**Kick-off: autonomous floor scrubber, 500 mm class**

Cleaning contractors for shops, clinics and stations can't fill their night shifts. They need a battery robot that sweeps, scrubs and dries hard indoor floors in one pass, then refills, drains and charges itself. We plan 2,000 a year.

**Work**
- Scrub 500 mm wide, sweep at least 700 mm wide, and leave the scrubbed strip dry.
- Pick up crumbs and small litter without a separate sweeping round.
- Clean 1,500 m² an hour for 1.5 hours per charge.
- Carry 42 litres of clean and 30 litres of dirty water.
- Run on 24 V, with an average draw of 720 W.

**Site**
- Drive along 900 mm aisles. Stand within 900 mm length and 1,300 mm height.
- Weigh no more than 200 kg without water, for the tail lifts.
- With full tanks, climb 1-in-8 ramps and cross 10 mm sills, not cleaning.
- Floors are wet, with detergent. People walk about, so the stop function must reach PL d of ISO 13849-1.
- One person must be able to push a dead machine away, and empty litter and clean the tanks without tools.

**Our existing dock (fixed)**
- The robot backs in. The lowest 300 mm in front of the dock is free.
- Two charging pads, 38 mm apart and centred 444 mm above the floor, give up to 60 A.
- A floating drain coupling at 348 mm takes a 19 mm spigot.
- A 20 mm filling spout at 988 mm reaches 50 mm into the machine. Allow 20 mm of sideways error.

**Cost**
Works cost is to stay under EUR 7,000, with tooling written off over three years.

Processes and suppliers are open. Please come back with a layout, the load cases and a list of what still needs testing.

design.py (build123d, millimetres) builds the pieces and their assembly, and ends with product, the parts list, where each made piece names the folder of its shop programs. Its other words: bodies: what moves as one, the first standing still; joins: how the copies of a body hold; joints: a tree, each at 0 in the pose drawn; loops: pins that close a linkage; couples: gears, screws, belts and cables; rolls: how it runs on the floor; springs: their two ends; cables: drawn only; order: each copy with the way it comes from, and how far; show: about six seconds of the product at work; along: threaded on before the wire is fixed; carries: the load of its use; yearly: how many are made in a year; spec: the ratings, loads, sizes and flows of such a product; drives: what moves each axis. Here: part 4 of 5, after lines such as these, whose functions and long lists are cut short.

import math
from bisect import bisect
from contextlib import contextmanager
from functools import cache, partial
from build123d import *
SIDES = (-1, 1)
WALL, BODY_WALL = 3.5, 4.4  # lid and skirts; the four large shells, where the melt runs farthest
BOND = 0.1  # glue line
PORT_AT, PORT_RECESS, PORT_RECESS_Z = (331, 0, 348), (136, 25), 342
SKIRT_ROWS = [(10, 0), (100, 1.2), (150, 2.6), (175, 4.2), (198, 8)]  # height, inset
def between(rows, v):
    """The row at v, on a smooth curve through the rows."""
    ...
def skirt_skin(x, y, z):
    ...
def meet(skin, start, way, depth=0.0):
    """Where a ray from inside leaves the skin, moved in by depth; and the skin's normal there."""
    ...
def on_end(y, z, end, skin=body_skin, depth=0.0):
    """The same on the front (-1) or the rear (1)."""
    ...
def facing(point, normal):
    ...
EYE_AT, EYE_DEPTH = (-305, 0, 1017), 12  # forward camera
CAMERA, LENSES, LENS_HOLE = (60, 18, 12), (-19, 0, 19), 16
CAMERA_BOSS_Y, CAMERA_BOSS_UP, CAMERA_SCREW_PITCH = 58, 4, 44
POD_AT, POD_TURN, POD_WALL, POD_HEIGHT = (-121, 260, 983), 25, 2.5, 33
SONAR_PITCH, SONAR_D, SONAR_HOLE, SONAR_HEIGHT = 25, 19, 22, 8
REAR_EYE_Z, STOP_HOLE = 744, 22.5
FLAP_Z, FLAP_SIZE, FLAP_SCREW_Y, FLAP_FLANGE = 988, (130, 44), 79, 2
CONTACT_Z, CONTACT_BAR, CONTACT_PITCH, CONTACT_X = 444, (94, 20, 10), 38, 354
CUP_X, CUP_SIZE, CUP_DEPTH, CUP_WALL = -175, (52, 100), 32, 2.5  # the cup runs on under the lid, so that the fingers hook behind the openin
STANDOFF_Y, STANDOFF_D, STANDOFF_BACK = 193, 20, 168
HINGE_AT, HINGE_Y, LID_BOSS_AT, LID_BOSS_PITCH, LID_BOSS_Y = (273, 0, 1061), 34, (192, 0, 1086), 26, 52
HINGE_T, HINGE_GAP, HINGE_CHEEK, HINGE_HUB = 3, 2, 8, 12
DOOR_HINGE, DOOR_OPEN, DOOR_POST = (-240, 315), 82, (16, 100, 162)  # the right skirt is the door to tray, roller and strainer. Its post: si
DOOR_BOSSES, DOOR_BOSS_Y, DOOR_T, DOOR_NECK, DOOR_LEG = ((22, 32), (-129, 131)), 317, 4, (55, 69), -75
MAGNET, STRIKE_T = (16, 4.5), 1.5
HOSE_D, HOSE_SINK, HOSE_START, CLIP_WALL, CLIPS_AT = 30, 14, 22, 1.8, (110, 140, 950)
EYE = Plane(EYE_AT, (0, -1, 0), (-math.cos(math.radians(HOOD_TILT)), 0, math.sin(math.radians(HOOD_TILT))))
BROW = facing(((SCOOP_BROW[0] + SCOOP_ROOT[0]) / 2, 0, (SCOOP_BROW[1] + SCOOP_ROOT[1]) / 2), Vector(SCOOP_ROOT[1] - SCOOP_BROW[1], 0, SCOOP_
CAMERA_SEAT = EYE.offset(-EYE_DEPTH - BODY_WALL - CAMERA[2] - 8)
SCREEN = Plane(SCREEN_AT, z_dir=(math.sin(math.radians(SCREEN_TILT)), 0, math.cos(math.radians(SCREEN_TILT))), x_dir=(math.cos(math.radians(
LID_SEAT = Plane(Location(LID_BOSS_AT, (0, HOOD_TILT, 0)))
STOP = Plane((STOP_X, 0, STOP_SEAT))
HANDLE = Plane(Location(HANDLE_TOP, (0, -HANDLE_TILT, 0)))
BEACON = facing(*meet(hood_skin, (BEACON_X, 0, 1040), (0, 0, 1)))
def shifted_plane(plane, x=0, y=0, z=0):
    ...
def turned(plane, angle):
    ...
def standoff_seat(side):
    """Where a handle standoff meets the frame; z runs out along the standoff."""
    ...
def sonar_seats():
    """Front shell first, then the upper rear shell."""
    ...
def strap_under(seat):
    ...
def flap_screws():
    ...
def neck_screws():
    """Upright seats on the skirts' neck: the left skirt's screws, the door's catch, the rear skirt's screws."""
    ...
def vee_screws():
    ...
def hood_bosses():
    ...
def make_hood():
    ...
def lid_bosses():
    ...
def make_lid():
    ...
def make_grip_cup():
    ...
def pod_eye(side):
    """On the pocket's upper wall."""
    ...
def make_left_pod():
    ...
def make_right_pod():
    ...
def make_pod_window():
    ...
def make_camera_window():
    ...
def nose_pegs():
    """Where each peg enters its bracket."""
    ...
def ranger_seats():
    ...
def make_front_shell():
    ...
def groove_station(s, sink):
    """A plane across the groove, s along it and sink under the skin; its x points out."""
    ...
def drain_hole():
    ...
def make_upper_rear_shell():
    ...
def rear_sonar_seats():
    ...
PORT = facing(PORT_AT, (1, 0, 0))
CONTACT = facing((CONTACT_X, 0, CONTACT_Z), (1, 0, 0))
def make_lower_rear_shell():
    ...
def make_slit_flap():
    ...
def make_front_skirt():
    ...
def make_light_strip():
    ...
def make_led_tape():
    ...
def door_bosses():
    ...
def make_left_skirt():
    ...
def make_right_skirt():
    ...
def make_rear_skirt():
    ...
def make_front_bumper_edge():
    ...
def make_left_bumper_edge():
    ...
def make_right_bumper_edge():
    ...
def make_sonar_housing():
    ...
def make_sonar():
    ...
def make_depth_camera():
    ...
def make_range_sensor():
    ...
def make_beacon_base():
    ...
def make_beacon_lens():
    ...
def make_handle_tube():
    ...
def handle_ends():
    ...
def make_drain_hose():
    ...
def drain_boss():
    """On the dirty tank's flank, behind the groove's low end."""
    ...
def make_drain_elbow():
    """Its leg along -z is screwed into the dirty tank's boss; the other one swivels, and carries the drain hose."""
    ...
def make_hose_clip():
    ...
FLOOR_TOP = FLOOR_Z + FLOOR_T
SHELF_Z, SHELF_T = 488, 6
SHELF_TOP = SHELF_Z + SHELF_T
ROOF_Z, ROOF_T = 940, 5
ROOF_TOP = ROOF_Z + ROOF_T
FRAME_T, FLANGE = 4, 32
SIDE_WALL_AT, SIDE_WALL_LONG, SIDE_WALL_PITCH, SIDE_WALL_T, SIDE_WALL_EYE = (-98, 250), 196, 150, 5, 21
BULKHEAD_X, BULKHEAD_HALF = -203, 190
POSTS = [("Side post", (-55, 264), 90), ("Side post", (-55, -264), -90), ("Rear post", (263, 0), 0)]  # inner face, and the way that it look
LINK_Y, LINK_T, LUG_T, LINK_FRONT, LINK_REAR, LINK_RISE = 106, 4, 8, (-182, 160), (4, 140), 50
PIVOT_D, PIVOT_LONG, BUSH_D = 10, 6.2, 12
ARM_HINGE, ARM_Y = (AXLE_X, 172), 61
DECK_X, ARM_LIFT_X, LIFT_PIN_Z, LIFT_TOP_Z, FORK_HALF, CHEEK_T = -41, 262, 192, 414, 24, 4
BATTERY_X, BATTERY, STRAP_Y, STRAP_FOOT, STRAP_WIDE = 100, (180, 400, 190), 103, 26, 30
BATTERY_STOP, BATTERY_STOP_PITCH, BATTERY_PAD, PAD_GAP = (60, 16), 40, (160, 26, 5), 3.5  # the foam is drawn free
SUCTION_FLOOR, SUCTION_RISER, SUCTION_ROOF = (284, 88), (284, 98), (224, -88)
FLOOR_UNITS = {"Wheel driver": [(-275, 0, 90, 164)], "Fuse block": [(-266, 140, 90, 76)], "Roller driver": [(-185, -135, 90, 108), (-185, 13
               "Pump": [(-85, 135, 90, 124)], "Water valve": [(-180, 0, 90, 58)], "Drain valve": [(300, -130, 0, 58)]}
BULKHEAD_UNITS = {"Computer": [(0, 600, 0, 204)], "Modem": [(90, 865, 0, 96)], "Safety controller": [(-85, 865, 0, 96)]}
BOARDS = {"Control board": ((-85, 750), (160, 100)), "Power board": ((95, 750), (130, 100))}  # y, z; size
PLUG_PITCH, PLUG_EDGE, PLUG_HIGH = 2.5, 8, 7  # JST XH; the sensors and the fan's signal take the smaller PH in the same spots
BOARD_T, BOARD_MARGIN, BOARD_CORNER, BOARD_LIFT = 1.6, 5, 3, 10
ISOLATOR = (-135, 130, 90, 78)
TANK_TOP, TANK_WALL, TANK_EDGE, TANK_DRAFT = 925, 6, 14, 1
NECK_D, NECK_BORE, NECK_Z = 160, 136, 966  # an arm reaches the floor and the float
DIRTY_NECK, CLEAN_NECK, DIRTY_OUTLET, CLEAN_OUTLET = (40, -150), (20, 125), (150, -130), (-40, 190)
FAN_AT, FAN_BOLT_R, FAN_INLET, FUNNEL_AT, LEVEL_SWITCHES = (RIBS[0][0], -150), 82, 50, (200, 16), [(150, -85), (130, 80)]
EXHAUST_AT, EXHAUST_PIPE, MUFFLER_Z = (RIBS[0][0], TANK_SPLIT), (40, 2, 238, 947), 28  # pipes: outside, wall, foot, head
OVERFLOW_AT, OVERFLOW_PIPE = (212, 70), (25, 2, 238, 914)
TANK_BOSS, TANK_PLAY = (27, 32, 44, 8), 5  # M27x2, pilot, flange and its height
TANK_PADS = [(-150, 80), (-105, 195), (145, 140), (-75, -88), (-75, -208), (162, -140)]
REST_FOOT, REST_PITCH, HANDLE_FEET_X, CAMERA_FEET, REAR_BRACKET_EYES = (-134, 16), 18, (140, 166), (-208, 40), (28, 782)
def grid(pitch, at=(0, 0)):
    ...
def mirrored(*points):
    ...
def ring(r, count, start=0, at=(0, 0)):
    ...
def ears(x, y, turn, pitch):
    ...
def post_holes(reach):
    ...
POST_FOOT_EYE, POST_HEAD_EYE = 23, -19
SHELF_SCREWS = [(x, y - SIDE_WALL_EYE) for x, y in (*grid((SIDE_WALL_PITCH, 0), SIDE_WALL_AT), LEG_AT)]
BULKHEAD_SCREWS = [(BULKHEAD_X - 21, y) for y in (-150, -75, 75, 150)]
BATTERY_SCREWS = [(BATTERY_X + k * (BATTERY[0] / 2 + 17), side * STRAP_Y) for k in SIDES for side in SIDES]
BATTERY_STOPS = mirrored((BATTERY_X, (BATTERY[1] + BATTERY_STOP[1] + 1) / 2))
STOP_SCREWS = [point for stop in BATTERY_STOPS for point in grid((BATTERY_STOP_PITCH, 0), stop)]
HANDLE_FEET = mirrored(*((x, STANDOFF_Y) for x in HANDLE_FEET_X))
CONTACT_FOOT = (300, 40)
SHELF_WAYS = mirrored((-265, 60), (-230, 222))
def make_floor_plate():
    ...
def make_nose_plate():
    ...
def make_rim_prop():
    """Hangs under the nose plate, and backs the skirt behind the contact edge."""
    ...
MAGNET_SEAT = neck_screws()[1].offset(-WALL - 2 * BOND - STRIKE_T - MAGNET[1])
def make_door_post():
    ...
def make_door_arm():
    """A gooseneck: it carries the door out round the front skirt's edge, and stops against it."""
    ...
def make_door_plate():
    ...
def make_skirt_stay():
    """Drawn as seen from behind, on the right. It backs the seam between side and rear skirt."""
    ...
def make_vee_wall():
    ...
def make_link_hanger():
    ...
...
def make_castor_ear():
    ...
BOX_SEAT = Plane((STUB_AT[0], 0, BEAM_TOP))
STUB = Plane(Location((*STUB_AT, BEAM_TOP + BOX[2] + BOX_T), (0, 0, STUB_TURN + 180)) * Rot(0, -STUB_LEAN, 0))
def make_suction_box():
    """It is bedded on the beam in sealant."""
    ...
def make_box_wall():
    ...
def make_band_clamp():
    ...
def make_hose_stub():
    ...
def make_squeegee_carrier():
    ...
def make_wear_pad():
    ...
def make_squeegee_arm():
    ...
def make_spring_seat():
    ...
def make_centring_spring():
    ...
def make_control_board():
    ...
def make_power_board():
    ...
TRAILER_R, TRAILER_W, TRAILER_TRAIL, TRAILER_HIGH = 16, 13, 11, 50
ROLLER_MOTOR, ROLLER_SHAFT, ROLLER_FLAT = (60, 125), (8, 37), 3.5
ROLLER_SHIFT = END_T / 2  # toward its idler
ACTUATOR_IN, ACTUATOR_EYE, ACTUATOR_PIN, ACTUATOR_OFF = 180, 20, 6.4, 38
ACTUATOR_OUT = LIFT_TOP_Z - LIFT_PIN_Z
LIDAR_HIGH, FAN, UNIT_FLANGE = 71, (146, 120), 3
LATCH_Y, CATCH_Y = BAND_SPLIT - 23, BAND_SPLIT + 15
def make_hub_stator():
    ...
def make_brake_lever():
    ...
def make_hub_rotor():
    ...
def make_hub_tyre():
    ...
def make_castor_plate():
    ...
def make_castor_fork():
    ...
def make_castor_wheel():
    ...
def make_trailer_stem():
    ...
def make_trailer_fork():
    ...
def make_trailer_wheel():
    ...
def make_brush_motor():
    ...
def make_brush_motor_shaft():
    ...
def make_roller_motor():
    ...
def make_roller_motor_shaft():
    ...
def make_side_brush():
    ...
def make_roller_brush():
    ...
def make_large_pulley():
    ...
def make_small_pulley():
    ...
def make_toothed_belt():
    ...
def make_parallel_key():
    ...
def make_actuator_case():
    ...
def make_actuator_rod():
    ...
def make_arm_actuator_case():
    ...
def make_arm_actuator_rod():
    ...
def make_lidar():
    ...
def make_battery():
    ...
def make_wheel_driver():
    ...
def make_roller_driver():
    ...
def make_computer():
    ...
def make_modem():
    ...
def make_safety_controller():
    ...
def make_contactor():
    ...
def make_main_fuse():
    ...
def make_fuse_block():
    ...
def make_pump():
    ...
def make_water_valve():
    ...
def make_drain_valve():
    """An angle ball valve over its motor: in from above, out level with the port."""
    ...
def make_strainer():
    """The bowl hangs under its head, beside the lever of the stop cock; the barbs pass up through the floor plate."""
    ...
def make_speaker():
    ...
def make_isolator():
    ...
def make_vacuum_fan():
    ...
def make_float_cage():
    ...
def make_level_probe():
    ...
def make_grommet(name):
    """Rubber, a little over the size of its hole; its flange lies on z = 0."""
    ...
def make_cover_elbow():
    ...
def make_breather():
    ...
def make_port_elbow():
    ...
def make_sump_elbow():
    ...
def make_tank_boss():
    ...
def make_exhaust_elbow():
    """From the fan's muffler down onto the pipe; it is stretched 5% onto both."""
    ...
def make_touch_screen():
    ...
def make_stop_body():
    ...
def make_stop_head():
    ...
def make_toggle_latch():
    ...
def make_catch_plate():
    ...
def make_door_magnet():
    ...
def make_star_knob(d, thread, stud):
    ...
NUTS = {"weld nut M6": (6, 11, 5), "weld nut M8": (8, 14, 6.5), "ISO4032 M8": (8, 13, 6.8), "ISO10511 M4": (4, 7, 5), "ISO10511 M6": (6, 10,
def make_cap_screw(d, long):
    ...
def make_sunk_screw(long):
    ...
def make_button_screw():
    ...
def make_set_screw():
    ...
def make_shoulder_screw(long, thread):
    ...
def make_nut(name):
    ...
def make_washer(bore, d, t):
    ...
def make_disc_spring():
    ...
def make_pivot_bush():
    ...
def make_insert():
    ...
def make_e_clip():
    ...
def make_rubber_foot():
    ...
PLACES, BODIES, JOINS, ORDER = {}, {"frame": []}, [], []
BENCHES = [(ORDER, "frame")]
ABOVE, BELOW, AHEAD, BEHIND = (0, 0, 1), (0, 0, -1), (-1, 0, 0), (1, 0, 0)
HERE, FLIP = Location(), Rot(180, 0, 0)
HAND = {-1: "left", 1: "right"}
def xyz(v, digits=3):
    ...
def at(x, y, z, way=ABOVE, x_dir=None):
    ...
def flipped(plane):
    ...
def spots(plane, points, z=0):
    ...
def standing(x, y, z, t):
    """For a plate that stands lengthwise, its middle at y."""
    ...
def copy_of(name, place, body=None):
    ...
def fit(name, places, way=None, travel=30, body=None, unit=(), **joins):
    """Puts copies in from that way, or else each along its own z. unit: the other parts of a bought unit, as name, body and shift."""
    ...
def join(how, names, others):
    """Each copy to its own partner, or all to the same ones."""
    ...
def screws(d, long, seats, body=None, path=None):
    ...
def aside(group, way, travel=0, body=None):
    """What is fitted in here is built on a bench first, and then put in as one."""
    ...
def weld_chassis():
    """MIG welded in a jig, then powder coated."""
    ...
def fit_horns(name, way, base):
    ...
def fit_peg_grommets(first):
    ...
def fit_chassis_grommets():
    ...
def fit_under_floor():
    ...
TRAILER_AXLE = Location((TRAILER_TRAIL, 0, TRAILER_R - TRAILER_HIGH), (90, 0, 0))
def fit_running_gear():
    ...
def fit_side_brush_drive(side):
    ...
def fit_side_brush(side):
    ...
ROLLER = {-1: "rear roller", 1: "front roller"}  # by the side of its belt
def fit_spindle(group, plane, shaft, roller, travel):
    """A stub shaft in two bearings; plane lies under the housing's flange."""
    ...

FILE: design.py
def fit_roller_drive(side):
    roller, rotor, belt = ROLLER[side], ROLLER[side] + " motor", belt_plane(side)
    motor = shifted_plane(belt, BELT_RUN)
    fit_spindle(roller + " spindle", belt, "Drive shaft", roller, 60)
    twist = Rot(0, 0, belt.x_dir.get_angle(end_face(side, 0, 0).x_dir))
    fit("Roller motor", end_face(side, 0, MOTOR_Z).offset(-END_T), -belt.z_dir, 42, unit=[("Roller motor shaft", rotor, twist)])
    screws(4, 10, spots(end_face(side, 0, MOTOR_Z), grid((MOTOR_BOLTS, MOTOR_BOLTS))))
    fit("Parallel key", Plane(belt.from_local_coords((BEARING[0] / 2 - 3, 0, KEY_Z)), belt.z_dir, belt.x_dir), travel=8, body=roller)
    fit("Large pulley", belt.offset(PULLEY_AT), travel=34, body=roller)
    fit("Small pulley", motor.offset(PULLEY_AT), travel=34, body=rotor)
    for plane, reach, body in ((belt, -BEARING[0] / 2 - 6, roller), (motor, ROLLER_FLAT + 6, rotor)):
        fit("Set screw", Plane(plane.from_local_coords((reach, 0, PULLEY_AT + PULLEY_HUB / 2)), z_dir=plane.x_dir * reach), travel=10, body=body)
    BENCHES[-1][0].append({"put": [copy_of("Toothed belt", belt.offset(PULLEY_AT + (PULLEY_LONG + PULLEY_HUB) / 2))], "in_place": "wound"})
    fit("Belt cover", belt, travel=45)
    screws(4, 8, spots(belt, [(u, -v) for u, v in COVER_EARS], 3))


def fit_roller(side):
    """It slides in through the far end plate onto its dog; the idler's door closes the opening."""
    roller, belt = ROLLER[side], belt_plane(side)
    door = end_face(-side, -ROLLER_OFF, ROLLER_R)
    fit("Roller brush", belt.offset(-DECK_HALF - END_T - ROLLER_SHIFT), door.z_dir, ROLLER_LONG + 20, roller)
    with aside(roller + " door", door.z_dir, 60):
        fit("Idler door", door)
        fit_spindle(roller + " idler", Plane(door.offset(END_T).origin, belt.x_dir, door.z_dir), "Idler shaft", roller, 60)
    fit("Idler knob", spots(door, DOOR_SCREWS, END_T), travel=20)


def fit_plunger(x):
    """The actuator lifts by the plunger's head. What is left of its stroke below the floor's level takes up wear and presses through the spring, which lets the tool follow the floor."""
    fit("Plunger guide", Pos(x, 0, SPRING_SEAT_Z))
    fit("Press spring", Pos(x, 0, SPRING_SEAT_Z + GUIDE_FLANGE))
    fit("Clevis", Pos(x, 0, CLEVIS_Z))
    fit("Plunger screw", at(x, 0, CLEVIS_Z, BELOW), travel=105)
    fit("Nut M8", Pos(x, 0, CLEVIS_Z + CLEVIS_T), travel=14)


def fit_actuator(unit, x, name, lifted):
    fit(unit + " case", at(x, 0, LIFT_TOP_Z, BELOW, BEHIND), ABOVE, 255, name + " actuator", [(unit + " rod", name + " rod", Pos(0, 0, ACTUATOR_OUT))])
    for z, t, body in ((LIFT_TOP_Z, CHEEK_T, "frame"), (LIFT_PIN_Z, CLEVIS_T, lifted)):
        fit("Pin spacer", [at(x, side * (ACTUATOR_EYE / 2 + 0.2), z, (0, side, 0)) for side in SIDES], BEHIND, 34, body)
        screws(6, 65, at(x, -FORK_HALF - t, z, (0, -1, 0)), body, [[0, -66, 0], [0, 0, 25], [460 - x, 0, 0]])
        fit("Lock nut M6", at(x, FORK_HALF + t, z, (0, 1, 0)), travel=14, body=body)


LINKS = {f"{HAND[side]} {level} link": (side, rise) for level, rise in (("lower", 0), ("upper", LINK_RISE)) for side in SIDES}


def fit_deck():
    with aside("deck", [[36, 0, 0], [0, 0, -230]], body="deck"):
        hood = fit("Deck hood", Pos(0, 0, 0))
        fit("Spring bridge", Pos(DECK_X, 0, DECK_TOP), weld=hood)
        fit("Deck lug", [standing(LINK_REAR[0], side * (LINK_Y - LUG_T / 2), DECK_TOP, LUG_T) for side in SIDES], ABOVE, weld=hood)
        bar = fit("Spray bar", at(SPRAY_X, 0, DECK_TOP + SPRAY_D / 2, (0, -1, 0), BEHIND), ABOVE, weld=hood)
        fit("Spray inlet", Pos(SPRAY_X, SPRAY_INLET_Y, DECK_TOP + SPRAY_D), weld=bar)
        ends = [fit(f"{hand.title()} end plate", end_face(side, 0, 0), weld=hood + bar)[0] for side, hand in HAND.items()]
        fit("Tray rail", HERE, BELOW, weld=ends)
        seat = at(TRAY_KNOB[0], DECK_HALF + END_T, TRAY_KNOB[1], (0, 1, 0), ABOVE)
        for side, plate in zip(SIDES, ends):
            eyes = [turned(eye, 90) for eye in spots(end_face(side, -ROLLER_OFF, ROLLER_R), DOOR_SCREWS)] + [seat] * (side > 0)
            fit("Deck nut", [flipped(eye).offset(END_T) for eye in eyes], travel=10, weld=[plate])
        fit_plunger(DECK_X)
        for side in SIDES:
            fit_roller_drive(side)
        for side in SIDES:
            fit_roller(side)
        fit("Litter tray", HERE, (0, 1, 0), 2 * DECK_HALF + 20)
        fit("Tray washer", seat)
        fit("Tray knob", seat.offset(1.5))
        for name, (side, rise) in LINKS.items():
            plane = link_plane(side, rise)
            with aside(name, [[0, side * 8, 0], [-220, 0, 0]], body=name):
                link = fit("Lift link", plane)
                fit("Pivot bush", spots(plane, [(0, 0), (LINK_LONG, 0)]), -plane.z_dir, 10, press=link)
            fit("Pivot screw", shifted_plane(plane, LINK_LONG, 0, -1), [[0, side * 18, 0], [150, 0, 0]])
    for side, rise in LINKS.values():
        fit("Pivot screw", link_plane(side, rise).offset(-1), [[0, side * 24, 0], [31, 0, 0], [0, 0, -200]])
    fit_actuator("Actuator", DECK_X, "deck", "deck")


def fit_squeegee_arm():
    x, z = ARM_HINGE
    with aside("squeegee arm", BEHIND, 200, "squeegee arm"):
        arm = fit("Squeegee arm", HERE)
        fit("Spring seat", Pos(ARM_LIFT_X, 0, SPRING_SEAT_Z), BEHIND, 70, weld=arm)
        for side in SIDES:
            fit("Pivot bush", at(x, side * (ARM_Y + 1), z, (0, side, 0)), (0, -side, 0), 10, press=arm)
        fit_plunger(ARM_LIFT_X)
        screws(4, 6, [at(CENTRING_AT[0], side * (EAR_Y - CENTRING_LONG), CENTRING_AT[1], (0, side, 0)) for side in SIDES])
        with aside("carrier", BELOW, 50, "squeegee"):
            fit("Squeegee carrier", Pos(0, 0, BEAM_TOP))
            screws(4, 6, [at(CENTRING_AT[0], side * EAR_Y, CENTRING_AT[1], (0, -side, 0)) for side in SIDES])
            fit("Wear pad", Pos(0, 0, CARRIER_TOP))
        pivots = [(SWING_X, 0), *mirrored(GUIDE)]
        fit("Pivot screw", [Pos(*point, CARRIER_TOP) for point in pivots], travel=18, body="squeegee")
        fit("Thin nut M8", [at(*point, BEAM_TOP, BELOW) for point in pivots], travel=10, body="squeegee")
        fit("Centring spring", [at(CENTRING_AT[0], side * (EAR_Y - CENTRING_LONG), CENTRING_AT[1], (0, side, 0)) for side in SIDES], ABOVE)
    fit("Pivot screw", [at(x, side * ARM_Y, z, (0, side, 0)) for side in SIDES], travel=18)
    fit_actuator("Arm actuator", ARM_LIFT_X, "squeegee", "squeegee arm")


def fit_squeegee():
    band = lambda face, y: on_beam(face, y, BAND_SCREW_Z, BLADE_T + BAND_T)
    with aside("beam", [[0, 0, -0.05], [150, 0, 0]], body="squeegee"):
        top = fit("Beam top", Pos(0, 0, BEAM_TOP - BEAM_T))
        for name in ("Beam front wall", "Beam rear wall"):
            fit(name, HERE, BELOW, weld=top)
        fit("Beam end", [standing(0, side * (BEAM_END_Y + BEAM_END_T / 2), 0, BEAM_END_T) for side in SIDES], BELOW, 60, weld=top)
        fit("Beam nut", [at(*point, BEAM_TOP - BEAM_T, BELOW) for point in mirrored(KNOB_AT)], travel=50, weld=top)
        with aside("suction box", ABOVE, 30):
            box = fit("Suction box", BOX_SEAT)
            fit("Box wall", [at(STUB_AT[0] + k * (BOX[0] / 2 - BOX_T), 0, BEAM_TOP, (k, 0, 0), (0, k, 0)) for k in SIDES], weld=box)
            fit("Hose stub", STUB, weld=box)
        screws(4, 6, spots(BOX_SEAT, grid((0, BOX_SCREW_PITCH)), BOX_T))
        for name, way in (("Front blade", AHEAD), ("Front band", AHEAD), ("Rear blade", BEHIND)):
            fit(name, HERE, way)
        with aside("latched band", BEHIND, 30):
            long, short = fit("Long band", HERE), fit("Short band", HERE, BEHIND)
            fit("Catch plate", band(BEAM_REAR, CATCH_Y), weld=short)  # spot welds
            fit("Toggle latch", band(BEAM_REAR, LATCH_Y), weld=long)
        fit("Band clamp", [band(BEAM_REAR, y) for y in REAR_SCREWS_Y])
        fit("Button screw", [band(BEAM_FRONT, y) for y in FRONT_SCREWS_Y] + [band(BEAM_REAR, y).offset(BAND_CLAMP[2]) for y in REAR_SCREWS_Y], travel=14)
        for side, hand in HAND.items():
            x, y = TRAILER_AT[0], side * TRAILER_AT[1]
            with aside(f"{hand} trailer", BEHIND, 100):
                fit("Trailer stem", Pos(x, y, TRAILER_HIGH), unit=[("Trailer fork", f"{hand} trailer fork", HERE), ("Trailer wheel", f"{hand} trailer wheel", TRAILER_AXLE)])
                fit("Thin nut M8", Pos(x, y, BEAM_TOP - NUTS["ISO4035 M8"][2]))
                fit("Castor ear", Pos(0, 0, BEAM_TOP) if side > 0 else Pos(0, 0, BEAM_TOP + BEAM_T) * FLIP, ABOVE)
                fit("Lock nut M8", Pos(x, y, BEAM_TOP + BEAM_T))
        screws(4, 8, [Pos(*point, BEAM_TOP + BEAM_T) for point in mirrored(*TRAILER_BOLTS)])
    fit("Squeegee knob", [Pos(*point, CARRIER_TOP) for point in mirrored(KNOB_AT)], travel=20, body="squeegee")


def fit_unit(name, plane, x, y, turn, pitch, long, travel=30):
    fit(name, turned(shifted_plane(plane, x, y), turn), travel=travel)
    screws(4, long, spots(plane, ears(x, y, turn, pitch), UNIT_FLANGE))

def fit_lower_bay():
    fit("Battery", Pos(BATTERY_X, 0, FLOOR_TOP), (0, -1, 0), 520)
    fit("Battery stop", [Pos(*point, FLOOR_TOP) for point in BATTERY_STOPS])
    screws(5, 16, [Pos(*point, FLOOR_TOP + LUG_T) for point in STOP_SCREWS])
    for side, hand in HAND.items():
        with aside(f"{hand} strap", ABOVE, 240):
            strap = fit("Battery strap", Pos(BATTERY_X, side * STRAP_Y, FLOOR_TOP))
            fit("Battery pad", Pos(BATTERY_X, side * STRAP_Y, FLOOR_TOP + BATTERY[2] + PAD_GAP), BELOW, 200, glue=strap)
    screws(6, 10, [Pos(*point, FLOOR_TOP + 2) for point in BATTERY_SCREWS])
    for name, units in FLOOR_UNITS.items():
        for unit in units:
            fit_unit(name, at(0, 0, FLOOR_TOP), *unit, 10)
    with aside("shelf", ABOVE, 60):
        shelf = fit("Shelf", Pos(0, 0, SHELF_Z))
        fit("Shell bracket", [facing(end.origin, AHEAD) for end in nose_pegs()[2:]], ABOVE, weld=shelf)
        for name in ("Belt horn", "Flank horn", "Quarter horn", "Stern horn"):
            fit_horns(name, ABOVE, shelf)
        fit_peg_grommets(2)
        fit("Shelf grommet", [Pos(*point, SHELF_TOP) for point in (SUCTION_RISER, *SHELF_WAYS)], travel=10, press=shelf)
        fit("Pipe grommet", Pos(*EXHAUST_AT, SHELF_TOP), travel=10, press=shelf)
        with aside("contacts", BELOW, 30):
            fit("Contact block", HERE)
            fit("Charging contact", spots(CONTACT, grid((0, CONTACT_PITCH))))
            fit("Contact sleeve", spots(flipped(CONTACT), contact_screws()))
            fit("Wide washer", spots(flipped(CONTACT), contact_screws(), 3))
            screws(5, 10, spots(flipped(CONTACT), contact_screws(), 4.2))
            fit("Contact bracket", HERE, AHEAD)
            screws(4, 8, spots(CONTACT, grid((CONTACT_FIXING, 0)), CONTACT_BACK + 3))
        screws(5, 10, [at(*point, SHELF_Z - FRAME_T, BELOW) for point in mirrored(CONTACT_FOOT)])
    screws(5, 10, [at(*point, SHELF_Z - SIDE_WALL_T, BELOW) for point in mirrored(*SHELF_SCREWS)])


ELBOW_TURN = math.degrees(math.atan2(SUCTION_ROOF[1] - DIRTY_NECK[1], SUCTION_ROOF[0] - DIRTY_NECK[0]))
PANEL = at(BULKHEAD_X - FRAME_T, 0, 0, AHEAD, (0, -1, 0))


def fit_upper_bay():
    with aside("bulkhead", ABOVE, 30):
        wall = fit("Bulkhead", Pos(BULKHEAD_X, 0, SHELF_TOP))
        fit("Weld nut", [at(*point, ROOF_Z - FRAME_T, BELOW) for point in BULKHEAD_SCREWS], weld=wall)
    screws(6, 10, [Pos(*point, SHELF_TOP + FRAME_T) for point in BULKHEAD_SCREWS])
    for name, ((y, z), size) in BOARDS.items():
        holes = board_holes(size, (-y, z))
        fit("Standoff", spots(PANEL, holes, -FRAME_T), BEHIND, 14, press=["Bulkhead-1"])
        fit(name, shifted_plane(PANEL, -y, z, BOARD_LIFT - FRAME_T))
        screws(3, 6, spots(PANEL, holes, BOARD_LIFT - FRAME_T + BOARD_T))
    for name, ((y, z, turn, pitch),) in BULKHEAD_UNITS.items():
        fit_unit(name, PANEL, -y, z, turn, pitch, 8)
    for name, switch in zip(("Dirty tank", "Clean tank"), LEVEL_SWITCHES):
        with aside(name.lower(), ABOVE, 720):
            vessel = fit(name, Pos(0, 0, SHELF_TOP))
            if name == "Dirty tank":  # bosses and spigot are spin welded, the pipe with hot gas
                fit("Tank boss", [at(*DIRTY_OUTLET, SHELF_TOP, BELOW), drain_boss()], weld=vessel)
                fit("Sump elbow", Pos(*DIRTY_OUTLET, SHELF_TOP - TANK_BOSS[3]), BELOW)
            else:
                fit("Tank spigot", at(*CLEAN_OUTLET, SHELF_TOP, BELOW), weld=vessel)
                fit("Overflow pipe", Pos(*OVERFLOW_AT, OVERFLOW_PIPE[2]), BELOW, 430, weld=vessel)
            fit("Level probe", Pos(*switch, TANK_TOP), travel=410, press=fit("Tank grommet", Pos(*switch, TANK_TOP), travel=10, press=vessel))
    filler = fit("Funnel grommet", Pos(*FUNNEL_AT, TANK_TOP), travel=10, press=["Clean tank-1"])
    fit("Fan grommet", Pos(*FAN_AT, TANK_TOP), travel=10, press=["Dirty tank-1"])
    for k, (name, point, turn) in enumerate(POSTS):
        with aside(f"post {k + 1}", ABOVE, 30):
            post = fit(name, Location((*point, SHELF_TOP), (0, 0, turn)))
            fit("Weld nut", [at(*eye, ROOF_Z - FRAME_T, BELOW) for eye in post_holes(POST_HEAD_EYE)[2 * k:2 * k + 2]], weld=post)
            if name == "Side post":
                for stud, seats in STUDS.items():
                    fit(stud, stud_plane(seats[point[1] > 0]), weld=post)
    screws(6, 10, [Pos(*point, SHELF_TOP + FRAME_T) for point in post_holes(POST_FOOT_EYE)])
    with aside("roof", ABOVE, 60):
        roof = fit("Roof plate", Pos(0, 0, ROOF_Z))
        fit_horns("Hood horn", ABOVE, roof)
        cheeks = fit("Hinge cheek", [standing(0, side * (HINGE_Y + HINGE_T + HINGE_GAP + HINGE_CHEEK / 2), 0, HINGE_CHEEK) for side in SIDES], ABOVE, weld=roof)
        fit_horns("Cheek horn", None, cheeks)
        fit("Tank pad", [Pos(*point, ROOF_Z) for point in TANK_PADS], BELOW, glue=roof)
        fit("Roof grommet", Pos(*SUCTION_ROOF, ROOF_TOP), travel=10, press=roof)
    screws(6, 16, [Pos(*point, ROOF_TOP) for point in BULKHEAD_SCREWS + post_holes(POST_HEAD_EYE)])
    pipe = fit("Exhaust pipe", Pos(*EXHAUST_AT, EXHAUST_PIPE[2]), travel=720, press=["Pipe grommet-1", "Pipe grommet-2"])
    with aside("fan", ABOVE, 110):
        fan = fit("Vacuum fan", Pos(*FAN_AT, ROOF_TOP))
        fit("Float cage", Pos(*FAN_AT, FAN_NOSE), BELOW, 16)
        bend = fit("Exhaust elbow", Pos(*EXHAUST_AT, ROOF_TOP + MUFFLER_Z), (0, 1, 0), press=fan)
    join("press", bend, pipe)
    screws(5, 8, [Pos(*point, ROOF_TOP + 4) for point in ring(FAN_BOLT_R, 3, 60, FAN_AT)])
    fit_unit("Isolator", at(0, 0, ROOF_TOP), *ISOLATOR, 8)
    fit("Fill funnel", Pos(*FUNNEL_AT, TANK_TOP), travel=36, press=filler)
    fit("Debris basket", Pos(*DIRTY_NECK, NECK_Z), travel=110, rests=["Dirty tank-1"])
    for neck, z, vessel, fitting in ((DIRTY_NECK, NECK_Z + BASKET_WALL, "Dirty tank-1", "Cover elbow"), (CLEAN_NECK, NECK_Z, "Clean tank-1", "Breather")):
        with aside(fitting.lower() + " cover", ABOVE, 30):
            cover = fit("Tank cover", Pos(*neck, z))
            gasket = fit("Cover gasket", Pos(*neck, z - GASKET_DOWN), BELOW, glue=cover)
            fit(fitting, Location((*neck, z), (0, 0, ELBOW_TURN)), press=cover)
        join("press", gasket, [vessel])
    for side, hand in HAND.items():
        with aside(f"{hand} handle bracket", ABOVE, 30):
            bracket = fit("Handle bracket", Pos(0, side * STANDOFF_Y, ROOF_TOP))
            fit("Handle gusset", [standing(0, side * STANDOFF_Y + k * (HANDLE_HALF - FRAME_T / 2), ROOF_TOP, FRAME_T) for k in SIDES], AHEAD, 70, weld=bracket)
    screws(5, 10, [Pos(*point, ROOF_TOP + HANDLE_T) for point in HANDLE_FEET])


def fit_hinges():
    x, _, z = HINGE_AT
    for side, hand in HAND.items():
        inward = lambda y: at(x, side * y, z, (0, -side, 0))
        cheek, stack, (_, _, t, cone) = HINGE_Y + HINGE_T + HINGE_GAP, HINGE_Y - 2 * HINGE_GAP, DISC_SPRING
        screws(5, 8, at(LID_STOP[0], side * cheek, LID_STOP[1], (0, -side, 0)))
        screws(8, 30, flipped(inward(cheek + HINGE_CHEEK)))
        fit("Friction washer", inward(cheek), travel=24)
        fit(f"{hand.title()} hinge arm", HERE, [[0, -side * 22, 0], [0, 0, 100]], body="lid")
        rims = inward(stack - t - cone)
        for name, seat in (("Friction washer", inward(HINGE_Y)), ("Hinge washer", inward(HINGE_Y - HINGE_GAP)), ("Disc spring", flipped(rims)), ("Disc spring", rims), ("Lock nut M8", rims.offset(t + cone))):
            fit(name, seat, (0, -side, 0), round(abs(seat.origin.Y)) - cheek - HINGE_CHEEK + 33)


def fit_lid():
    """Its screws are reached from behind, before the upper rear shell goes on, and later with the lid open."""
    rest = fit("Lid rest", Pos(0, REST_FOOT[1], ROOF_TOP), travel=200)
    screws(5, 10, [Pos(*point, ROOF_TOP + FRAME_T) for point in grid((0, REST_PITCH), REST_FOOT)])
    fit("Rubber foot", Pos(CUP_X, REST_FOOT[1], REST_Z) * FLIP, ABOVE, glue=rest)
    with aside("lid", tuple(LID_SEAT.z_dir), 90, "lid"):
        lid = fit("Lid", HERE)
        fit("Insert", lid_bosses(), travel=12, press=lid)
        fit("Grip cup", HERE, BELOW, glue=lid)
        fit("Touch screen", SCREEN, glue=lid)
        fit("Stop button", STOP, travel=60, unit=[("Stop head", "stop head", HERE)])
        fit("Stop nut", flipped(STOP).offset(WALL - 0.5), travel=50)
    for end in lid_bosses():
        screws(4, 10, end.offset(HINGE_T), "lid", [xyz(LID_SEAT.z_dir * (1014 - end.origin.Z)), [round(420 - end.origin.X), 0, 0]])


def fit_straps(seats, shell):
    fit("Seam strap", [flipped(strap_under(seat)) for seat in seats], travel=6, glue=shell)


def fit_sonars(seats, shell):
    for seat in seats:
        housing = fit("Sonar housing", seat.offset(BOND), travel=12, glue=shell)
        fit("Sonar", spots(seat, grid((SONAR_PITCH, 0)), SONAR_HEIGHT + BOND), glue=housing)


def fit_covers():
    upper, lower = UPPER_SCREWS, LOWER_SCREWS
    with aside("front shell", AHEAD, 380):
        front = fit("Front shell", HERE)
        fit("Range sensor", [seat.offset(-BODY_WALL - BOND) for seat in ranger_seats()], -ranger_seats()[0].z_dir, glue=front)
        fit_sonars(sonar_seats()[:4], front)
        fit_straps(upper[:6] + lower[:2], front)
    with aside("hood", tuple(LID_SEAT.z_dir), 460):
        hood = fit("Hood", HERE)
        fit("Insert", hood_bosses(), travel=12, press=hood)
        with aside("cameras", [xyz(-EYE.z_dir * 60), [0, 0, -200]]):
            fit("Camera bracket", HERE)
            for seat in (CAMERA_SEAT, BROW_SEAT):
                fit("Depth camera", seat.offset(CAMERA[2]))
                screws(3, 6, spots(flipped(seat), grid((CAMERA_SCREW_PITCH, 0)), 2))
        screws(4, 8, [end.offset(2) for end in hood_bosses()])
        fit("Camera window", [EYE.offset(BOND - EYE_DEPTH), BROW.offset(2 * BOND)], glue=hood)
        for side, hand in HAND.items():
            with aside(f"{hand} pod", (0, side, 0), 60):
                pod = fit(f"{hand.title()} pod", HERE)
                fit("Pod window", pod_eye(side).offset(BOND), (0, side, 0), glue=pod)
                fit("Depth camera", pod_eye(side).offset(-POD_WALL - BOND), (0, -side, 0), 50, glue=pod)
            join("glue", pod, hood)
        join("glue", fit("Beacon base", BEACON.offset(BOND), unit=[("Beacon lens", None, Pos(0, 0, 4))], glue=hood), ["Beacon lens-1"])
        fit_straps(upper[6:], hood)
    screws(4, 6, [Pos(*point, ROOF_TOP + 2) for point in mirrored(CAMERA_FEET)])
    with aside("handle", tuple(HANDLE.x_dir), 120):
        tube = fit("Handle tube", HANDLE)
        fit("Handle standoff", [turned(standoff_seat(side), 90 - side * 90) for side in SIDES], -HANDLE.x_dir, weld=tube)
        fit("Handle cap", handle_ends(), weld=tube)
    for side in SIDES:
        screws(8, 16, flipped(standoff_seat(side)).offset(HANDLE_T), path=[xyz(-HANDLE.x_dir * 40), [0, -side * 100, 0], [0, 0, 150]])
    fit_lid()
    with aside("rear camera", BEHIND, 30):
        fit("Rear camera bracket", HERE)
        fit("Depth camera", REAR_CAMERA_SEAT.offset(CAMERA[2]))
        screws(3, 8, spots(flipped(REAR_CAMERA_SEAT), grid((CAMERA_SCREW_PITCH, 0)), REAR_BRACKET_T))
    screws(4, 8, spots(Plane.YZ, grid((REAR_BRACKET_EYES[0], 0), (0, REAR_BRACKET_EYES[1])), POSTS[2][1][0] + FRAME_T + REAR_BRACKET_T))
    with aside("upper rear shell", [[160, 0, 24], [360, 0, 0]]):
        back = fit("Upper rear shell", HERE)
        fit_sonars(sonar_seats()[4:], back)
        fit("Camera window", on_end(0, REAR_EYE_Z, 1).offset(BOND), glue=back)
        fit("Slit flap", HERE, AHEAD)
        fit("Sunk screw M4x16", flap_screws(), travel=20)
        for name, deep in (("Washer M4", BODY_WALL + FLAP_FLANGE), ("Lock nut M4", BODY_WALL + FLAP_FLANGE + 0.8)):
            fit(name, [flipped(seat).offset(deep + BOND) for seat in flap_screws()], travel=10)
        fit_straps(lower[2:], back)
    fit("Sunk screw M4x12", upper, travel=16)
    with aside("lower rear shell", BEHIND, 520):
        tail = fit("Lower rear shell", HERE)
        fit("Sonar", [seat.offset(1) for seat in rear_sonar_seats()], glue=tail)
        fit("Water port", PORT, glue=tail)  # sealant under its flange
        fit("Port nut", flipped(PORT).offset(BODY_WALL))
        fit("Port elbow", at(PORT_AT[0] - 16, 0, PORT_AT[2], BEHIND, (0, -1, 0)), AHEAD, 12)
    fit("Sunk screw M4x12", lower, travel=16)
    elbow = fit("Drain elbow", drain_hole()[0], travel=60)
    for s in CLIPS_AT:
        fit("Hose clip", groove_station(s, HOSE_SINK), groove_station(s, 0).x_dir, glue=back)
    BENCHES[-1][0].append({"put": [copy_of("Drain hose", HERE)], "in_place": "threaded"})
    join("press", ["Drain hose-1"], elbow)


def fit_door():
    (x, y), (_, foot, head), (_, (u, z)) = DOOR_HINGE, DOOR_POST, DOOR_BOSSES
    eyes = [at(x, y, head), at(x, y, foot, BELOW)]
    fit("Door magnet", MAGNET_SEAT)
    fit("Sunk screw M4x10", MAGNET_SEAT.offset(MAGNET[1] - 0.2), travel=14)
    with aside("door", (0, 1, 0), 110, "door"):
        skirt = fit("Right skirt", HERE)
        fit("Right bumper edge", HERE, (0, 1, 0), glue=skirt)
        fit("Strike plate", MAGNET_SEAT.offset(MAGNET[1]), -MAGNET_SEAT.z_dir, glue=skirt)
        fit("Insert", door_bosses(), travel=12, press=skirt)
        with aside("door hinge", (0, -1, 0), 40):
            plate = fit("Door plate", at(u, DOOR_BOSS_Y, z, (0, -1, 0), BEHIND))
            for eye, level in zip(eyes, (head + 1, foot - 1 - DOOR_T)):
                arm = fit("Door arm", Pos(x, y, level), eye.z_dir, weld=plate)
                fit("Pivot bush", eye.offset(1), -eye.z_dir, 10, press=arm)
        screws(4, 10, [end.offset(DOOR_T) for end in door_bosses()])
    fit("Pivot screw", eyes, travel=18)


def fit_skirts():
    left, _, rear = neck_screws()
    with aside("front skirt", AHEAD, 260):
        skirt = fit("Front skirt", HERE)
        strip = fit("Light strip", HERE, AHEAD, 140, glue=skirt)
        fit("LED tape", HERE, BELOW, 130, glue=strip)
        fit("Front bumper edge", HERE, AHEAD, 200, glue=skirt)
    fit("Sunk screw M4x10", vee_screws(), travel=14)
    fit("Rear skirt", HERE, BEHIND, 280)
    fit("Sunk screw M4x10", rear, travel=14)
    with aside("left skirt", (0, -1, 0), 70):
        skirt = fit("Left skirt", HERE)
        fit("Left bumper edge", HERE, (0, -1, 0), glue=skirt)
    fit("Sunk screw M4x10", left, travel=14)


weld_chassis()
fit_chassis_grommets()
fit_under_floor()
fit_deck()
fit_running_gear()
for _side in SIDES:
    fit_side_brush_drive(_side)
fit_squeegee_arm()
fit_door()
fit_lower_bay()
fit_upper_bay()
fit_hinges()
fit_covers()
fit_skirts()
fit_squeegee()
for _side in SIDES:
    fit_side_brush(_side)


def copies(name, piece):
    return [place * piece for place in PLACES[name]]


if __name__ == "__main__":
    assembly = Compound(children=[
        *copies("Floor plate", make_floor_plate()),  # Floor plate
        *copies("Axle post", make_axle_post()),  # Axle post
        *copies("Crossbar", make_crossbar()),  # Crossbar
        *copies("Arm lug", make_arm_lug()),  # Arm lug
        *copies("Axle block", make_axle_block()),  # Axle block
        *copies("Vee wall", make_vee_wall()),  # Vee wall
        *copies("Link hanger", make_link_hanger()),  # Link hanger
        *copies("Nose plate", make_nose_plate()),  # Nose plate
        *copies("Rim prop", make_rim_prop()),  # Rim prop
        *copies("Door post", make_door_post()),  # Door post
        *copies("Skirt bracket", make_skirt_bracket()),  # Skirt bracket
        *copies("Shell bracket", make_shell_bracket()),  # Shell bracket
        *copies("Actuator cheek", make_actuator_cheek()),  # Actuator cheek
        *copies("Skirt stay", make_skirt_stay()),  # Skirt stay
        *copies("Side wall", make_side_wall()),  # Side wall
        *copies("Shelf leg", make_shelf_leg()),  # Shelf leg
        *copies("Floor grommet", make_grommet("Floor grommet")),  # Floor grommet
        *copies("Hose grommet", make_grommet("Hose grommet")),  # Hose grommet
        *copies("Wall grommet", make_grommet("Wall grommet")),  # Wall grommet
        *copies("Speaker", make_speaker()),  # Speaker
        *copies("Deck hood", make_deck_hood()),  # Deck hood
        *copies("Spring bridge", make_spring_bridge()),  # Spring bridge
        *copies("Deck lug", make_deck_lug()),  # Deck lug
        *copies("Spray bar", make_spray_bar()),  # Spray bar
        *copies("Spray inlet", make_spray_inlet()),  # Spray inlet
        *copies("Left end plate", make_left_end_plate()),  # Left end plate
        *copies("Right end plate", make_right_end_plate()),  # Right end plate
        *copies("Tray rail", make_tray_rail()),  # Tray rail
        *copies("Deck nut", make_nut("weld nut M6")),  # Deck nut
        *copies("Plunger guide", make_plunger_guide()),  # Plunger guide
        *copies("Press spring", make_press_spring()),  # Press spring
        *copies("Clevis", make_clevis()),  # Clevis
        *copies("Plunger screw", make_shoulder_screw(PLUNGER_LONG, 13)),  # Plunger screw
        *copies("Nut M8", make_nut("ISO4032 M8")),  # Nut M8
        *copies("Bearing housing", make_bearing_housing()),  # Bearing housing
        *copies("Bearing outer ring", make_washer(19.4, BEARING[1], BEARING[2])),  # Bearing outer ring
        *copies("Bearing inner ring", make_washer(BEARING[0], 19.2, BEARING[2])),  # Bearing inner ring
        *copies("Drive shaft", make_drive_shaft()),  # Drive shaft
        *copies("E-clip", make_e_clip()),  # E-clip
        *copies("Roller motor", make_roller_motor()),  # Roller motor
        *copies("Roller motor shaft", make_roller_motor_shaft()),  # Roller motor shaft
        *copies("Parallel key", make_parallel_key()),  # Parallel key
        *copies("Large pulley", make_large_pulley()),  # Large pulley
        *copies("Small pulley", make_small_pulley()),  # Small pulley
        *copies("Set screw", make_set_screw()),  # Set screw
        *copies("Toothed belt", make_toothed_belt()),  # Toothed belt
        *copies("Belt cover", make_belt_cover()),  # Belt cover
        *copies("Roller brush", make_roller_brush()),  # Roller brush
        *copies("Idler door", make_idler_door()),  # Idler door
        *copies("Idler shaft", make_idler_shaft()),  # Idler shaft
        *copies("Litter tray", make_litter_tray()),  # Litter tray
        *copies("Tray washer", make_washer(6.4, 30, 1.5)),  # Tray washer
        *copies("Tray knob", make_star_knob(32, 6, 12)),  # Tray knob
        *copies("Idler knob", make_star_knob(32, 6, 16)),  # Idler knob
        *copies("Lift link", make_lift_link()),  # Lift link
        *copies("Pivot bush", make_pivot_bush()),  # Pivot bush
        *copies("Pivot screw", make_shoulder_screw(PIVOT_LONG, 9)),  # Pivot screw
        *copies("Actuator case", make_actuator_case()),  # Actuator case
        *copies("Actuator rod", make_actuator_rod()),  # Actuator rod
        *copies("Arm actuator case", make_arm_actuator_case()),  # Arm actuator case
        *copies("Arm actuator rod", make_arm_actuator_rod()),  # Arm actuator rod
        *copies("Pin spacer", make_washer(6.4, 12, 13.5)),  # Pin spacer
        *copies("Lock nut M6", make_nut("ISO10511 M6")),  # Lock nut M6
        *copies("Hub stator", make_hub_stator()),  # Hub stator
        *copies("Hub rotor", make_hub_rotor()),  # Hub rotor
        *copies("Hub tyre", make_hub_tyre()),  # Hub tyre
        *copies("Brake lever", make_brake_lever()),  # Brake lever
        *copies("Axle cap", make_axle_cap()),  # Axle cap
        *copies("Lidar bracket", make_lidar_bracket()),  # Lidar bracket
        *copies("Lidar", make_lidar()),  # Lidar
        *copies("Castor plate", make_castor_plate()),  # Castor plate
        *copies("Castor fork", make_castor_fork()),  # Castor fork
        *copies("Castor wheel", make_castor_wheel()),  # Castor wheel
        *copies("Brush bracket", make_brush_bracket()),  # Brush bracket
        *copies("Brush motor", make_brush_motor()),  # Brush motor
        *copies("Brush motor shaft", make_brush_motor_shaft()),  # Brush motor shaft
        *copies("Brush hub", make_brush_hub()),  # Brush hub
        *copies("Seat washer", washer(*SEAT_WASHER)),  # Seat washer
        *copies("Brush spring", make_brush_spring()),  # Brush spring
        *copies("Squeegee arm", make_squeegee_arm()),  # Squeegee arm
        *copies("Spring seat", make_spring_seat()),  # Spring seat
        *copies("Squeegee carrier", make_squeegee_carrier()),  # Squeegee carrier
        *copies("Wear pad", make_wear_pad()),  # Wear pad
        *copies("Thin nut M8", make_nut("ISO4035 M8")),  # Thin nut M8
        *copies("Centring spring", make_centring_spring()),  # Centring spring
        *copies("Battery", make_battery()),  # Battery
        *copies("Battery stop", make_battery_stop()),  # Battery stop
        *copies("Battery strap", make_battery_strap()),  # Battery strap
        *copies("Battery pad", make_battery_pad()),  # Battery pad
        *copies("Wheel driver", make_wheel_driver()),  # Wheel driver
        *copies("Fuse block", make_fuse_block()),  # Fuse block
        *copies("Roller driver", make_roller_driver()),  # Roller driver
        *copies("Contactor", make_contactor()),  # Contactor
        *copies("Main fuse", make_main_fuse()),  # Main fuse
        *copies("Pump", make_pump()),  # Pump
        *copies("Water valve", make_water_valve()),  # Water valve
        *copies("Drain valve", make_drain_valve()),  # Drain valve
        *copies("Strainer", make_strainer()),  # Strainer
        *copies("Shelf", make_shelf()),  # Shelf
        *copies("Belt horn", make_horn("Belt horn")),  # Belt horn
        *copies("Flank horn", make_horn("Flank horn")),  # Flank horn
        *copies("Quarter horn", make_horn("Quarter horn")),  # Quarter horn
        *copies("Stern horn", make_horn("Stern horn")),  # Stern horn
        *copies("Hood horn", make_horn("Hood horn")),  # Hood horn
        *copies("Cheek horn", make_horn("Cheek horn")),  # Cheek horn
        *copies("Short stud", make_stud("Short stud")),  # Short stud
        *copies("Long stud", make_stud("Long stud")),  # Long stud
        *copies("Peg grommet", make_grommet("Peg grommet")),  # Peg grommet
        *copies("Shelf grommet", make_grommet("Shelf grommet")),  # Shelf grommet
        *copies("Contact block", make_contact_block()),  # Contact block
        *copies("Charging contact", make_charging_contact()),  # Charging contact
        *copies("Contact sleeve", make_washer(*CONTACT_SLEEVE)),  # Contact sleeve
        *copies("Wide washer", make_washer(5.3, 15, 1.2)),  # Wide washer
        *copies("Contact bracket", make_contact_bracket()),  # Contact bracket
        *copies("Bulkhead", make_bulkhead()),  # Bulkhead
        *copies("Weld nut", make_nut("weld nut M6")),  # Weld nut
        *copies("Standoff", make_washer(3, 4.2, BOARD_LIFT)),  # Standoff
        *copies("Control board", make_control_board()),  # Control board
        *copies("Power board", make_power_board()),  # Power board
        *copies("Computer", make_computer()),  # Computer
        *copies("Modem", make_modem()),  # Modem
        *copies("Safety controller", make_safety_controller()),  # Safety controller
        *copies("Dirty tank", make_dirty_tank()),  # Dirty tank
        *copies("Tank spigot", make_tank_spigot()),  # Tank spigot
        *copies("Tank boss", make_tank_boss()),  # Tank boss
        *copies("Sump elbow", make_sump_elbow()),  # Sump elbow
        *copies("Overflow pipe", make_overflow_pipe()),  # Overflow pipe
        *copies("Exhaust pipe", make_exhaust_pipe()),  # Exhaust pipe
        *copies("Exhaust elbow", make_exhaust_elbow()),  # Exhaust elbow
        *copies("Pipe grommet", make_grommet("Pipe grommet")),  # Pipe grommet
        *copies("Funnel grommet", make_grommet("Funnel grommet")),  # Funnel grommet
        *copies("Roof grommet", make_grommet("Roof grommet")),  # Roof grommet
        *copies("Tank grommet", make_grommet("Tank grommet")),  # Tank grommet
        *copies("Level probe", make_level_probe()),  # Level probe
        *copies("Clean tank", make_clean_tank()),  # Clean tank
        *copies("Fan grommet", make_grommet("Fan grommet")),  # Fan grommet
        *copies("Side post", make_side_post()),  # Side post
        *copies("Rear post", make_rear_post()),  # Rear post
        *copies("Roof plate", make_roof_plate()),  # Roof plate
        *copies("Hinge cheek", make_hinge_cheek()),  # Hinge cheek
        *copies("Tank pad", make_tank_pad()),  # Tank pad
        *copies("Vacuum fan", make_vacuum_fan()),  # Vacuum fan
        *copies("Float cage", make_float_cage()),  # Float cage

        *copies("Isolator", make_isolator()),  # Isolator
        *copies("Fill funnel", make_fill_funnel()),  # Fill funnel
        *copies("Debris basket", make_debris_basket()),  # Debris basket
        *copies("Tank cover", make_tank_cover()),  # Tank cover
        *copies("Cover gasket", make_cover_gasket()),  # Cover gasket
        *copies("Cover elbow", make_cover_elbow()),  # Cover elbow
        *copies("Breather", make_breather()),  # Breather
        *copies("Handle bracket", make_handle_bracket()),  # Handle bracket
        *copies("Handle gusset", make_handle_gusset()),  # Handle gusset
        *copies("Friction washer", make_washer(8.4, 2 * HINGE_HUB, HINGE_GAP)),  # Friction washer
        *copies("Left hinge arm", make_left_hinge_arm()),  # Left hinge arm
        *copies("Hinge washer", make_washer(8.4, 2 * HINGE_HUB, HINGE_GAP)),  # Hinge washer
        *copies("Disc spring", make_disc_spring()),  # Disc spring
        *copies("Lock nut M8", make_nut("ISO10511 M8")),  # Lock nut M8
        *copies("Right hinge arm", make_right_hinge_arm()),  # Right hinge arm
        *copies("Front shell", make_front_shell()),  # Front shell
        *copies("Insert", make_insert()),  # Insert
        *copies("Range sensor", make_range_sensor()),  # Range sensor
        *copies("Sonar housing", make_sonar_housing()),  # Sonar housing
        *copies("Sonar", make_sonar()),  # Sonar
        *copies("Seam strap", make_seam_strap()),  # Seam strap
        *copies("Hood", make_hood()),  # Hood
        *copies("Camera bracket", make_camera_bracket()),  # Camera bracket
        *copies("Depth camera", make_depth_camera()),  # Depth camera
        *copies("Camera window", make_camera_window()),  # Camera window
        *copies("Left pod", make_left_pod()),  # Left pod
        *copies("Pod window", make_pod_window()),  # Pod window
        *copies("Right pod", make_right_pod()),  # Right pod
        *copies("Beacon base", make_beacon_base()),  # Beacon base
        *copies("Beacon lens", make_beacon_lens()),  # Beacon lens
        *copies("Handle tube", make_handle_tube()),  # Handle tube
        *copies("Handle standoff", make_handle_standoff()),  # Handle standoff
        *copies("Handle cap", make_handle_cap()),  # Handle cap
        *copies("Lid rest", make_lid_rest()),  # Lid rest
        *copies("Rubber foot", make_rubber_foot()),  # Rubber foot
        *copies("Lid", make_lid()),  # Lid
        *copies("Grip cup", make_grip_cup()),  # Grip cup
        *copies("Touch screen", make_touch_screen()),  # Touch screen
        *copies("Stop button", make_stop_body()),  # Stop button
        *copies("Stop head", make_stop_head()),  # Stop head
        *copies("Stop nut", make_nut("panel nut M22x1.5")),  # Stop nut
        *copies("Rear camera bracket", make_rear_camera_bracket()),  # Rear camera bracket
        *copies("Upper rear shell", make_upper_rear_shell()),  # Upper rear shell
        *copies("Slit flap", make_slit_flap()),  # Slit flap
        *copies("Sunk screw M4x16", make_sunk_screw(16)),  # Sunk screw M4x16
        *copies("Washer M4", make_washer(4.3, 9, 0.8)),  # Washer M4
        *copies("Lock nut M4", make_nut("ISO10511 M4")),  # Lock nut M4
        *copies("Sunk screw M4x10", make_sunk_screw(10)),  # Sunk screw M4x10
        *copies("Sunk screw M4x12", make_sunk_screw(12)),  # Sunk screw M4x12
        *copies("Lower rear shell", make_lower_rear_shell()),  # Lower rear shell
        *copies("Water port", make_water_port()),  # Water port
        *copies("Port nut", make_nut("ISO4035 M20x1.5")),  # Port nut
        *copies("Port elbow", make_port_elbow()),  # Port elbow
        *copies("Drain elbow", make_drain_elbow()),  # Drain elbow
        *copies("Hose clip", make_hose_clip()),  # Hose clip
        *copies("Drain hose", make_drain_hose()),  # Drain hose
        *copies("Front skirt", make_front_skirt()),  # Front skirt
        *copies("Light strip", make_light_strip()),  # Light strip
        *copies("LED tape", make_led_tape()),  # LED tape
        *copies("Front bumper edge", make_front_bumper_edge()),  # Front bumper edge
        *copies("Rear skirt", make_rear_skirt()),  # Rear skirt
        *copies("Left skirt", make_left_skirt()),  # Left skirt
        *copies("Left bumper edge", make_left_bumper_edge()),  # Left bumper edge
        *copies("Right skirt", make_right_skirt()),  # Right skirt
        *copies("Right bumper edge", make_right_bumper_edge()),  # Right bumper edge
        *copies("Door plate", make_door_plate()),  # Door plate
        *copies("Door arm", make_door_arm()),  # Door arm
        *copies("Door magnet", make_door_magnet()),  # Door magnet
        *copies("Strike plate", make_washer(4.5, MAGNET[0], STRIKE_T)),  # Strike plate
        *copies("Beam top", make_beam_top()),  # Beam top
        *copies("Beam front wall", make_beam_front_wall()),  # Beam front wall
        *copies("Beam rear wall", make_beam_rear_wall()),  # Beam rear wall
        *copies("Beam end", make_beam_end()),  # Beam end
        *copies("Beam nut", make_nut("weld nut M8")),  # Beam nut
        *copies("Hose stub", make_hose_stub()),  # Hose stub
        *copies("Suction box", make_suction_box()),  # Suction box
        *copies("Box wall", make_box_wall()),  # Box wall
        *copies("Band clamp", make_band_clamp()),  # Band clamp
        *copies("Front blade", make_front_blade()),  # Front blade
        *copies("Front band", make_front_band()),  # Front band
        *copies("Rear blade", make_rear_blade()),  # Rear blade
        *copies("Long band", make_long_band()),  # Long band
        *copies("Short band", make_short_band()),  # Short band
        *copies("Catch plate", make_catch_plate()),  # Catch plate
        *copies("Toggle latch", make_toggle_latch()),  # Toggle latch
        *copies("Button screw", make_button_screw()),  # Button screw
        *copies("Trailer stem", make_trailer_stem()),  # Trailer stem
        *copies("Trailer fork", make_trailer_fork()),  # Trailer fork
        *copies("Trailer wheel", make_trailer_wheel()),  # Trailer wheel
        *copies("Castor ear", make_castor_ear()),  # Castor ear
        *copies("Squeegee knob", make_star_knob(40, 8, 16)),  # Squeegee knob
        *copies("Side brush", make_side_brush()),  # Side brush
        *copies("Large washer", make_washer(6.6, 22, 2)),  # Large washer
        *copies("Cap screw M4x10", make_cap_screw(4, 10)),  # Cap screw M4x10
        *copies("Cap screw M4x8", make_cap_screw(4, 8)),  # Cap screw M4x8
        *copies("Cap screw M6x16", make_cap_screw(6, 16)),  # Cap screw M6x16
        *copies("Cap screw M6x65", make_cap_screw(6, 65)),  # Cap screw M6x65
        *copies("Cap screw M8x20", make_cap_screw(8, 20)),  # Cap screw M8x20
        *copies("Cap screw M4x12", make_cap_screw(4, 12)),  # Cap screw M4x12
        *copies("Cap screw M8x12", make_cap_screw(8, 12)),  # Cap screw M8x12
        *copies("Cap screw M3x8", make_cap_screw(3, 8)),  # Cap screw M3x8
        *copies("Cap screw M5x10", make_cap_screw(5, 10)),  # Cap screw M5x10
        *copies("Cap screw M4x6", make_cap_screw(4, 6)),  # Cap screw M4x6
        *copies("Cap screw M5x16", make_cap_screw(5, 16)),  # Cap screw M5x16
        *copies("Cap screw M6x10", make_cap_screw(6, 10)),  # Cap screw M6x10
        *copies("Cap screw M3x6", make_cap_screw(3, 6)),  # Cap screw M3x6
        *copies("Cap screw M5x8", make_cap_screw(5, 8)),  # Cap screw M5x8
        *copies("Cap screw M8x30", make_cap_screw(8, 30)),  # Cap screw M8x30
        *copies("Cap screw M8x16", make_cap_screw(8, 16)),  # Cap screw M8x16
        *copies("Cap screw M6x20", make_cap_screw(6, 20)),  # Cap screw M6x20
    ])


# ---------------------------------------------------------------- Cables and hoses
# Battery 25.6 V, 60 Ah: main fuse 80 A, isolator, then two rails. Its own board keeps the fused charging contacts dead until it is docked.
#   Both rails and the battery's minus go to the fuse block, and every load takes its two cores from there.
# Drive rail, 24 V 60 A, behind two contactors in series: wheel driver (fuse 40 A; 2 x 30 A peak; encoders and spring brakes in the wheel cables),
#   two roller drivers (20 A each; Hall sensors in the motor cables), the vacuum fan (20 A; driver inside), and 8 A through the power board
#   for side brushes and actuators (DRV8871, limited to 2.1 A each), pump and valves (one MOSFET each).
# Logic rail, 24 V, fuse 15 A, to the power board: 24 V 5 A for the computer with its cameras and speaker (60 W); 12 V 5 A for screen, modem and lidar (14 W);
#   24 V 2 A for lamps, safety controller, contactor coils and the control board's 5 and 3.3 V.
# Safety controller: both channels of the stop button, the chain of bumper edges (left, front, right; only the last has an end resistor) and the lidar's two safety outputs.
#   Any of them drops both contactors, and the brakes close; it closes them again only if both mirror contacts have fallen back.
#   The control board must ask it to run, with a 24 V signal, and takes that back on a signal of the drop sensors. Without power, each brake is released by its lever.
# Computer: cameras on USB 3, lidar and modem on Ethernet, screen, speaker. CAN joins it to control board, wheel driver, roller drivers and battery.
# Control board: two sonar buses, drop sensors, both level senders on analogue inputs, light strip, beacon, the fan's speed signal.
#   It sets the deck's height by the rollers' current, for 16 to 45 kg on the floor. Both boards are varnished.
# The fan's exhaust and the clean tank's overflow run in closed pipes, and end under the floor plate.
# Every hose end has a worm-drive clip, and the looms are tied to the frame; clips, ties and ring terminals are left out
RED, BLACK, YELLOW, SIGNAL, HOSE, WATER = "red rubber", "black rubber", "yellow rubber", "grey rubber", "#2c2c2e rubber", "#5b9bd5 rubber"
LEFT, RIGHT = (0, -1, 0), (0, 1, 0)


def end(copy, x, y, z, way):
    """A terminal, given in its piece's coordinates: body, point, and the way that the cable leaves."""
    name, number = copy.rsplit("-", 1)
    place = PLACES[name][int(number) - 1]
    point = (place * Pos(x, y, z)).position
    return next(body for body, members in BODIES.items() if copy in members), point, (place * Pos(x, y, z) * Pos(way)).position - point


def plug(board, name):
    return end(board + "-1", *plug_spots(board)[name], BOARD_T + PLUG_HIGH - 1, ABOVE)


def sonar(number, side):
    return end(f"Sonar-{number}", 2 * side, 0, -23, BELOW)


def skirt_end(x, side, z, depth, body="frame"):
    point, normal = meet(skirt_skin, (x, 0, z), (0, side, 0), depth + between(SKIRT_ROWS, z)[0] - 0.3)
    return body, point, -normal


def cable(d, finish, start, finish_at, *corners):
    """Straight runs from corner to corner, with round bends. A corner is x, y, z, and its body if that isn't the frame."""
    radius = 3.2 * d
    (first, a, out), (last, b, back) = start, finish_at
    line = [(first, a), *((body[0] if body else "frame", Vector(x, y, z)) for x, y, z, *body in corners), (last, b)]
    if not corners or out.get_angle(line[1][1] - a) > 14:
        line.insert(1, (first, a + out * (radius + 1.5)))
    if not corners or back.get_angle(line[-2][1] - b) > 14:
        line.insert(-1, (last, b + back * (radius + 1.5)))
    runs = [q - p for (_, p), (_, q) in zip(line, line[1:])]
    wanted = [0] + [radius * math.tan(math.radians(u.get_angle(v)) / 2) + 0.5 for u, v in zip(runs, runs[1:])] + [0]
    room = [min(1, (run.length - 1) / (m + n)) for run, m, n in zip(runs, wanted, wanted[1:])]
    through = [[first, xyz(a, 1), xyz(out)]]
    for k, (body, corner) in enumerate(line[1:-1], 1):
        reach, before, after = wanted[k] * min(room[k - 1], room[k]), runs[k - 1].normalized(), runs[k].normalized()
        through += [[body, xyz(corner - before * reach, 1), xyz(before)], [body, xyz(corner + after * reach, 1), xyz(after)]]
    return {"d": d, "finish": finish, "through": through + [[last, xyz(b, 1), xyz(-back)]]}


CABLES = [
    cable(36, HOSE, end("Hose stub-1", 0, 0, STUB_LONG, ABOVE), end("Cover elbow-1", 44, 0, 40, BEHIND), (317, 74, 177, "squeegee"), (282, 90, 264), (284, 98, 470), (288, 98, 570), (290, -78, 735), (235, -88, 840), (235, -86, 1008)),  # suction hose
    cable(6, BLACK, end("Roller motor-1", -30, 0, -112, AHEAD), end("Roller driver-1", -25, -27.5, 18, ABOVE), (-135, -145, 144, "deck"), (-135, -205, 165), (-135, -205, 300), (-157, -165, 325)),
    cable(6, BLACK, end("Roller motor-2", 30, 0, -112, BEHIND), end("Roller driver-2", 25, -27.5, 18, ABOVE), (-135, 145, 144, "deck"), (-135, 205, 165), (-135, 205, 300), (-157, 165, 325)),
    cable(14, WATER, end("Spray inlet-1", 0, 0, 20, ABOVE), end("Water valve-1", 0, -23, 44, ABOVE), (-108, 55, 165, "deck"), (-135, 58, 215), (-135, 58, 290), (-122, 105, 376), (-157, 0, 376)),
    cable(6, BLACK, end("Touch screen-1", 40, -10, -15.5, BELOW), end("Computer-1", -20, 63, 18, ABOVE), (97, -10, 1085, "lid"), (225, -10, 1068, "lid"), (225, -10, 1028), (128, -10, 1028), (128, -10, 990), (168, -10, 990), (168, -10, 952), (120, -10, 952), (-88, -10, 955), (-106, 60, 955), (-262, 80, 955), (-262, 75, 665), (-260, 20, 665)),  # the lid's three cables hang in a free loop
    cable(5, BLACK, end("Touch screen-1", 40, 0, -15.5, BELOW), plug("Power board", "screen"), (97, 0, 1085, "lid"), (225, 0, 1068, "lid"), (225, 0, 1028), (128, 0, 1028), (128, 0, 990), (168, 0, 990), (168, 0, 955), (120, 0, 955), (-80, 0, 955), (-98, 68, 955), (-190, 72, 955), (-205, 105, 955), (-265, 105, 955), (-265, 70, 792)),
    cable(5, YELLOW, end("Stop button-1", 7, 0, -38, BEHIND), end("Safety controller-1", -28, 31, 18, ABOVE), (-40, 10, 1084, "lid"), (225, 10, 1068, "lid"), (225, 10, 1028), (128, 10, 1028), (128, 10, 990), (168, 10, 990), (168, 10, 955), (120, 10, 955), (-75, 10, 955), (-90, 72, 955), (-190, 80, 955), (-265, 80, 955), (-265, 60, 915), (-265, -57, 896)),  # two channels
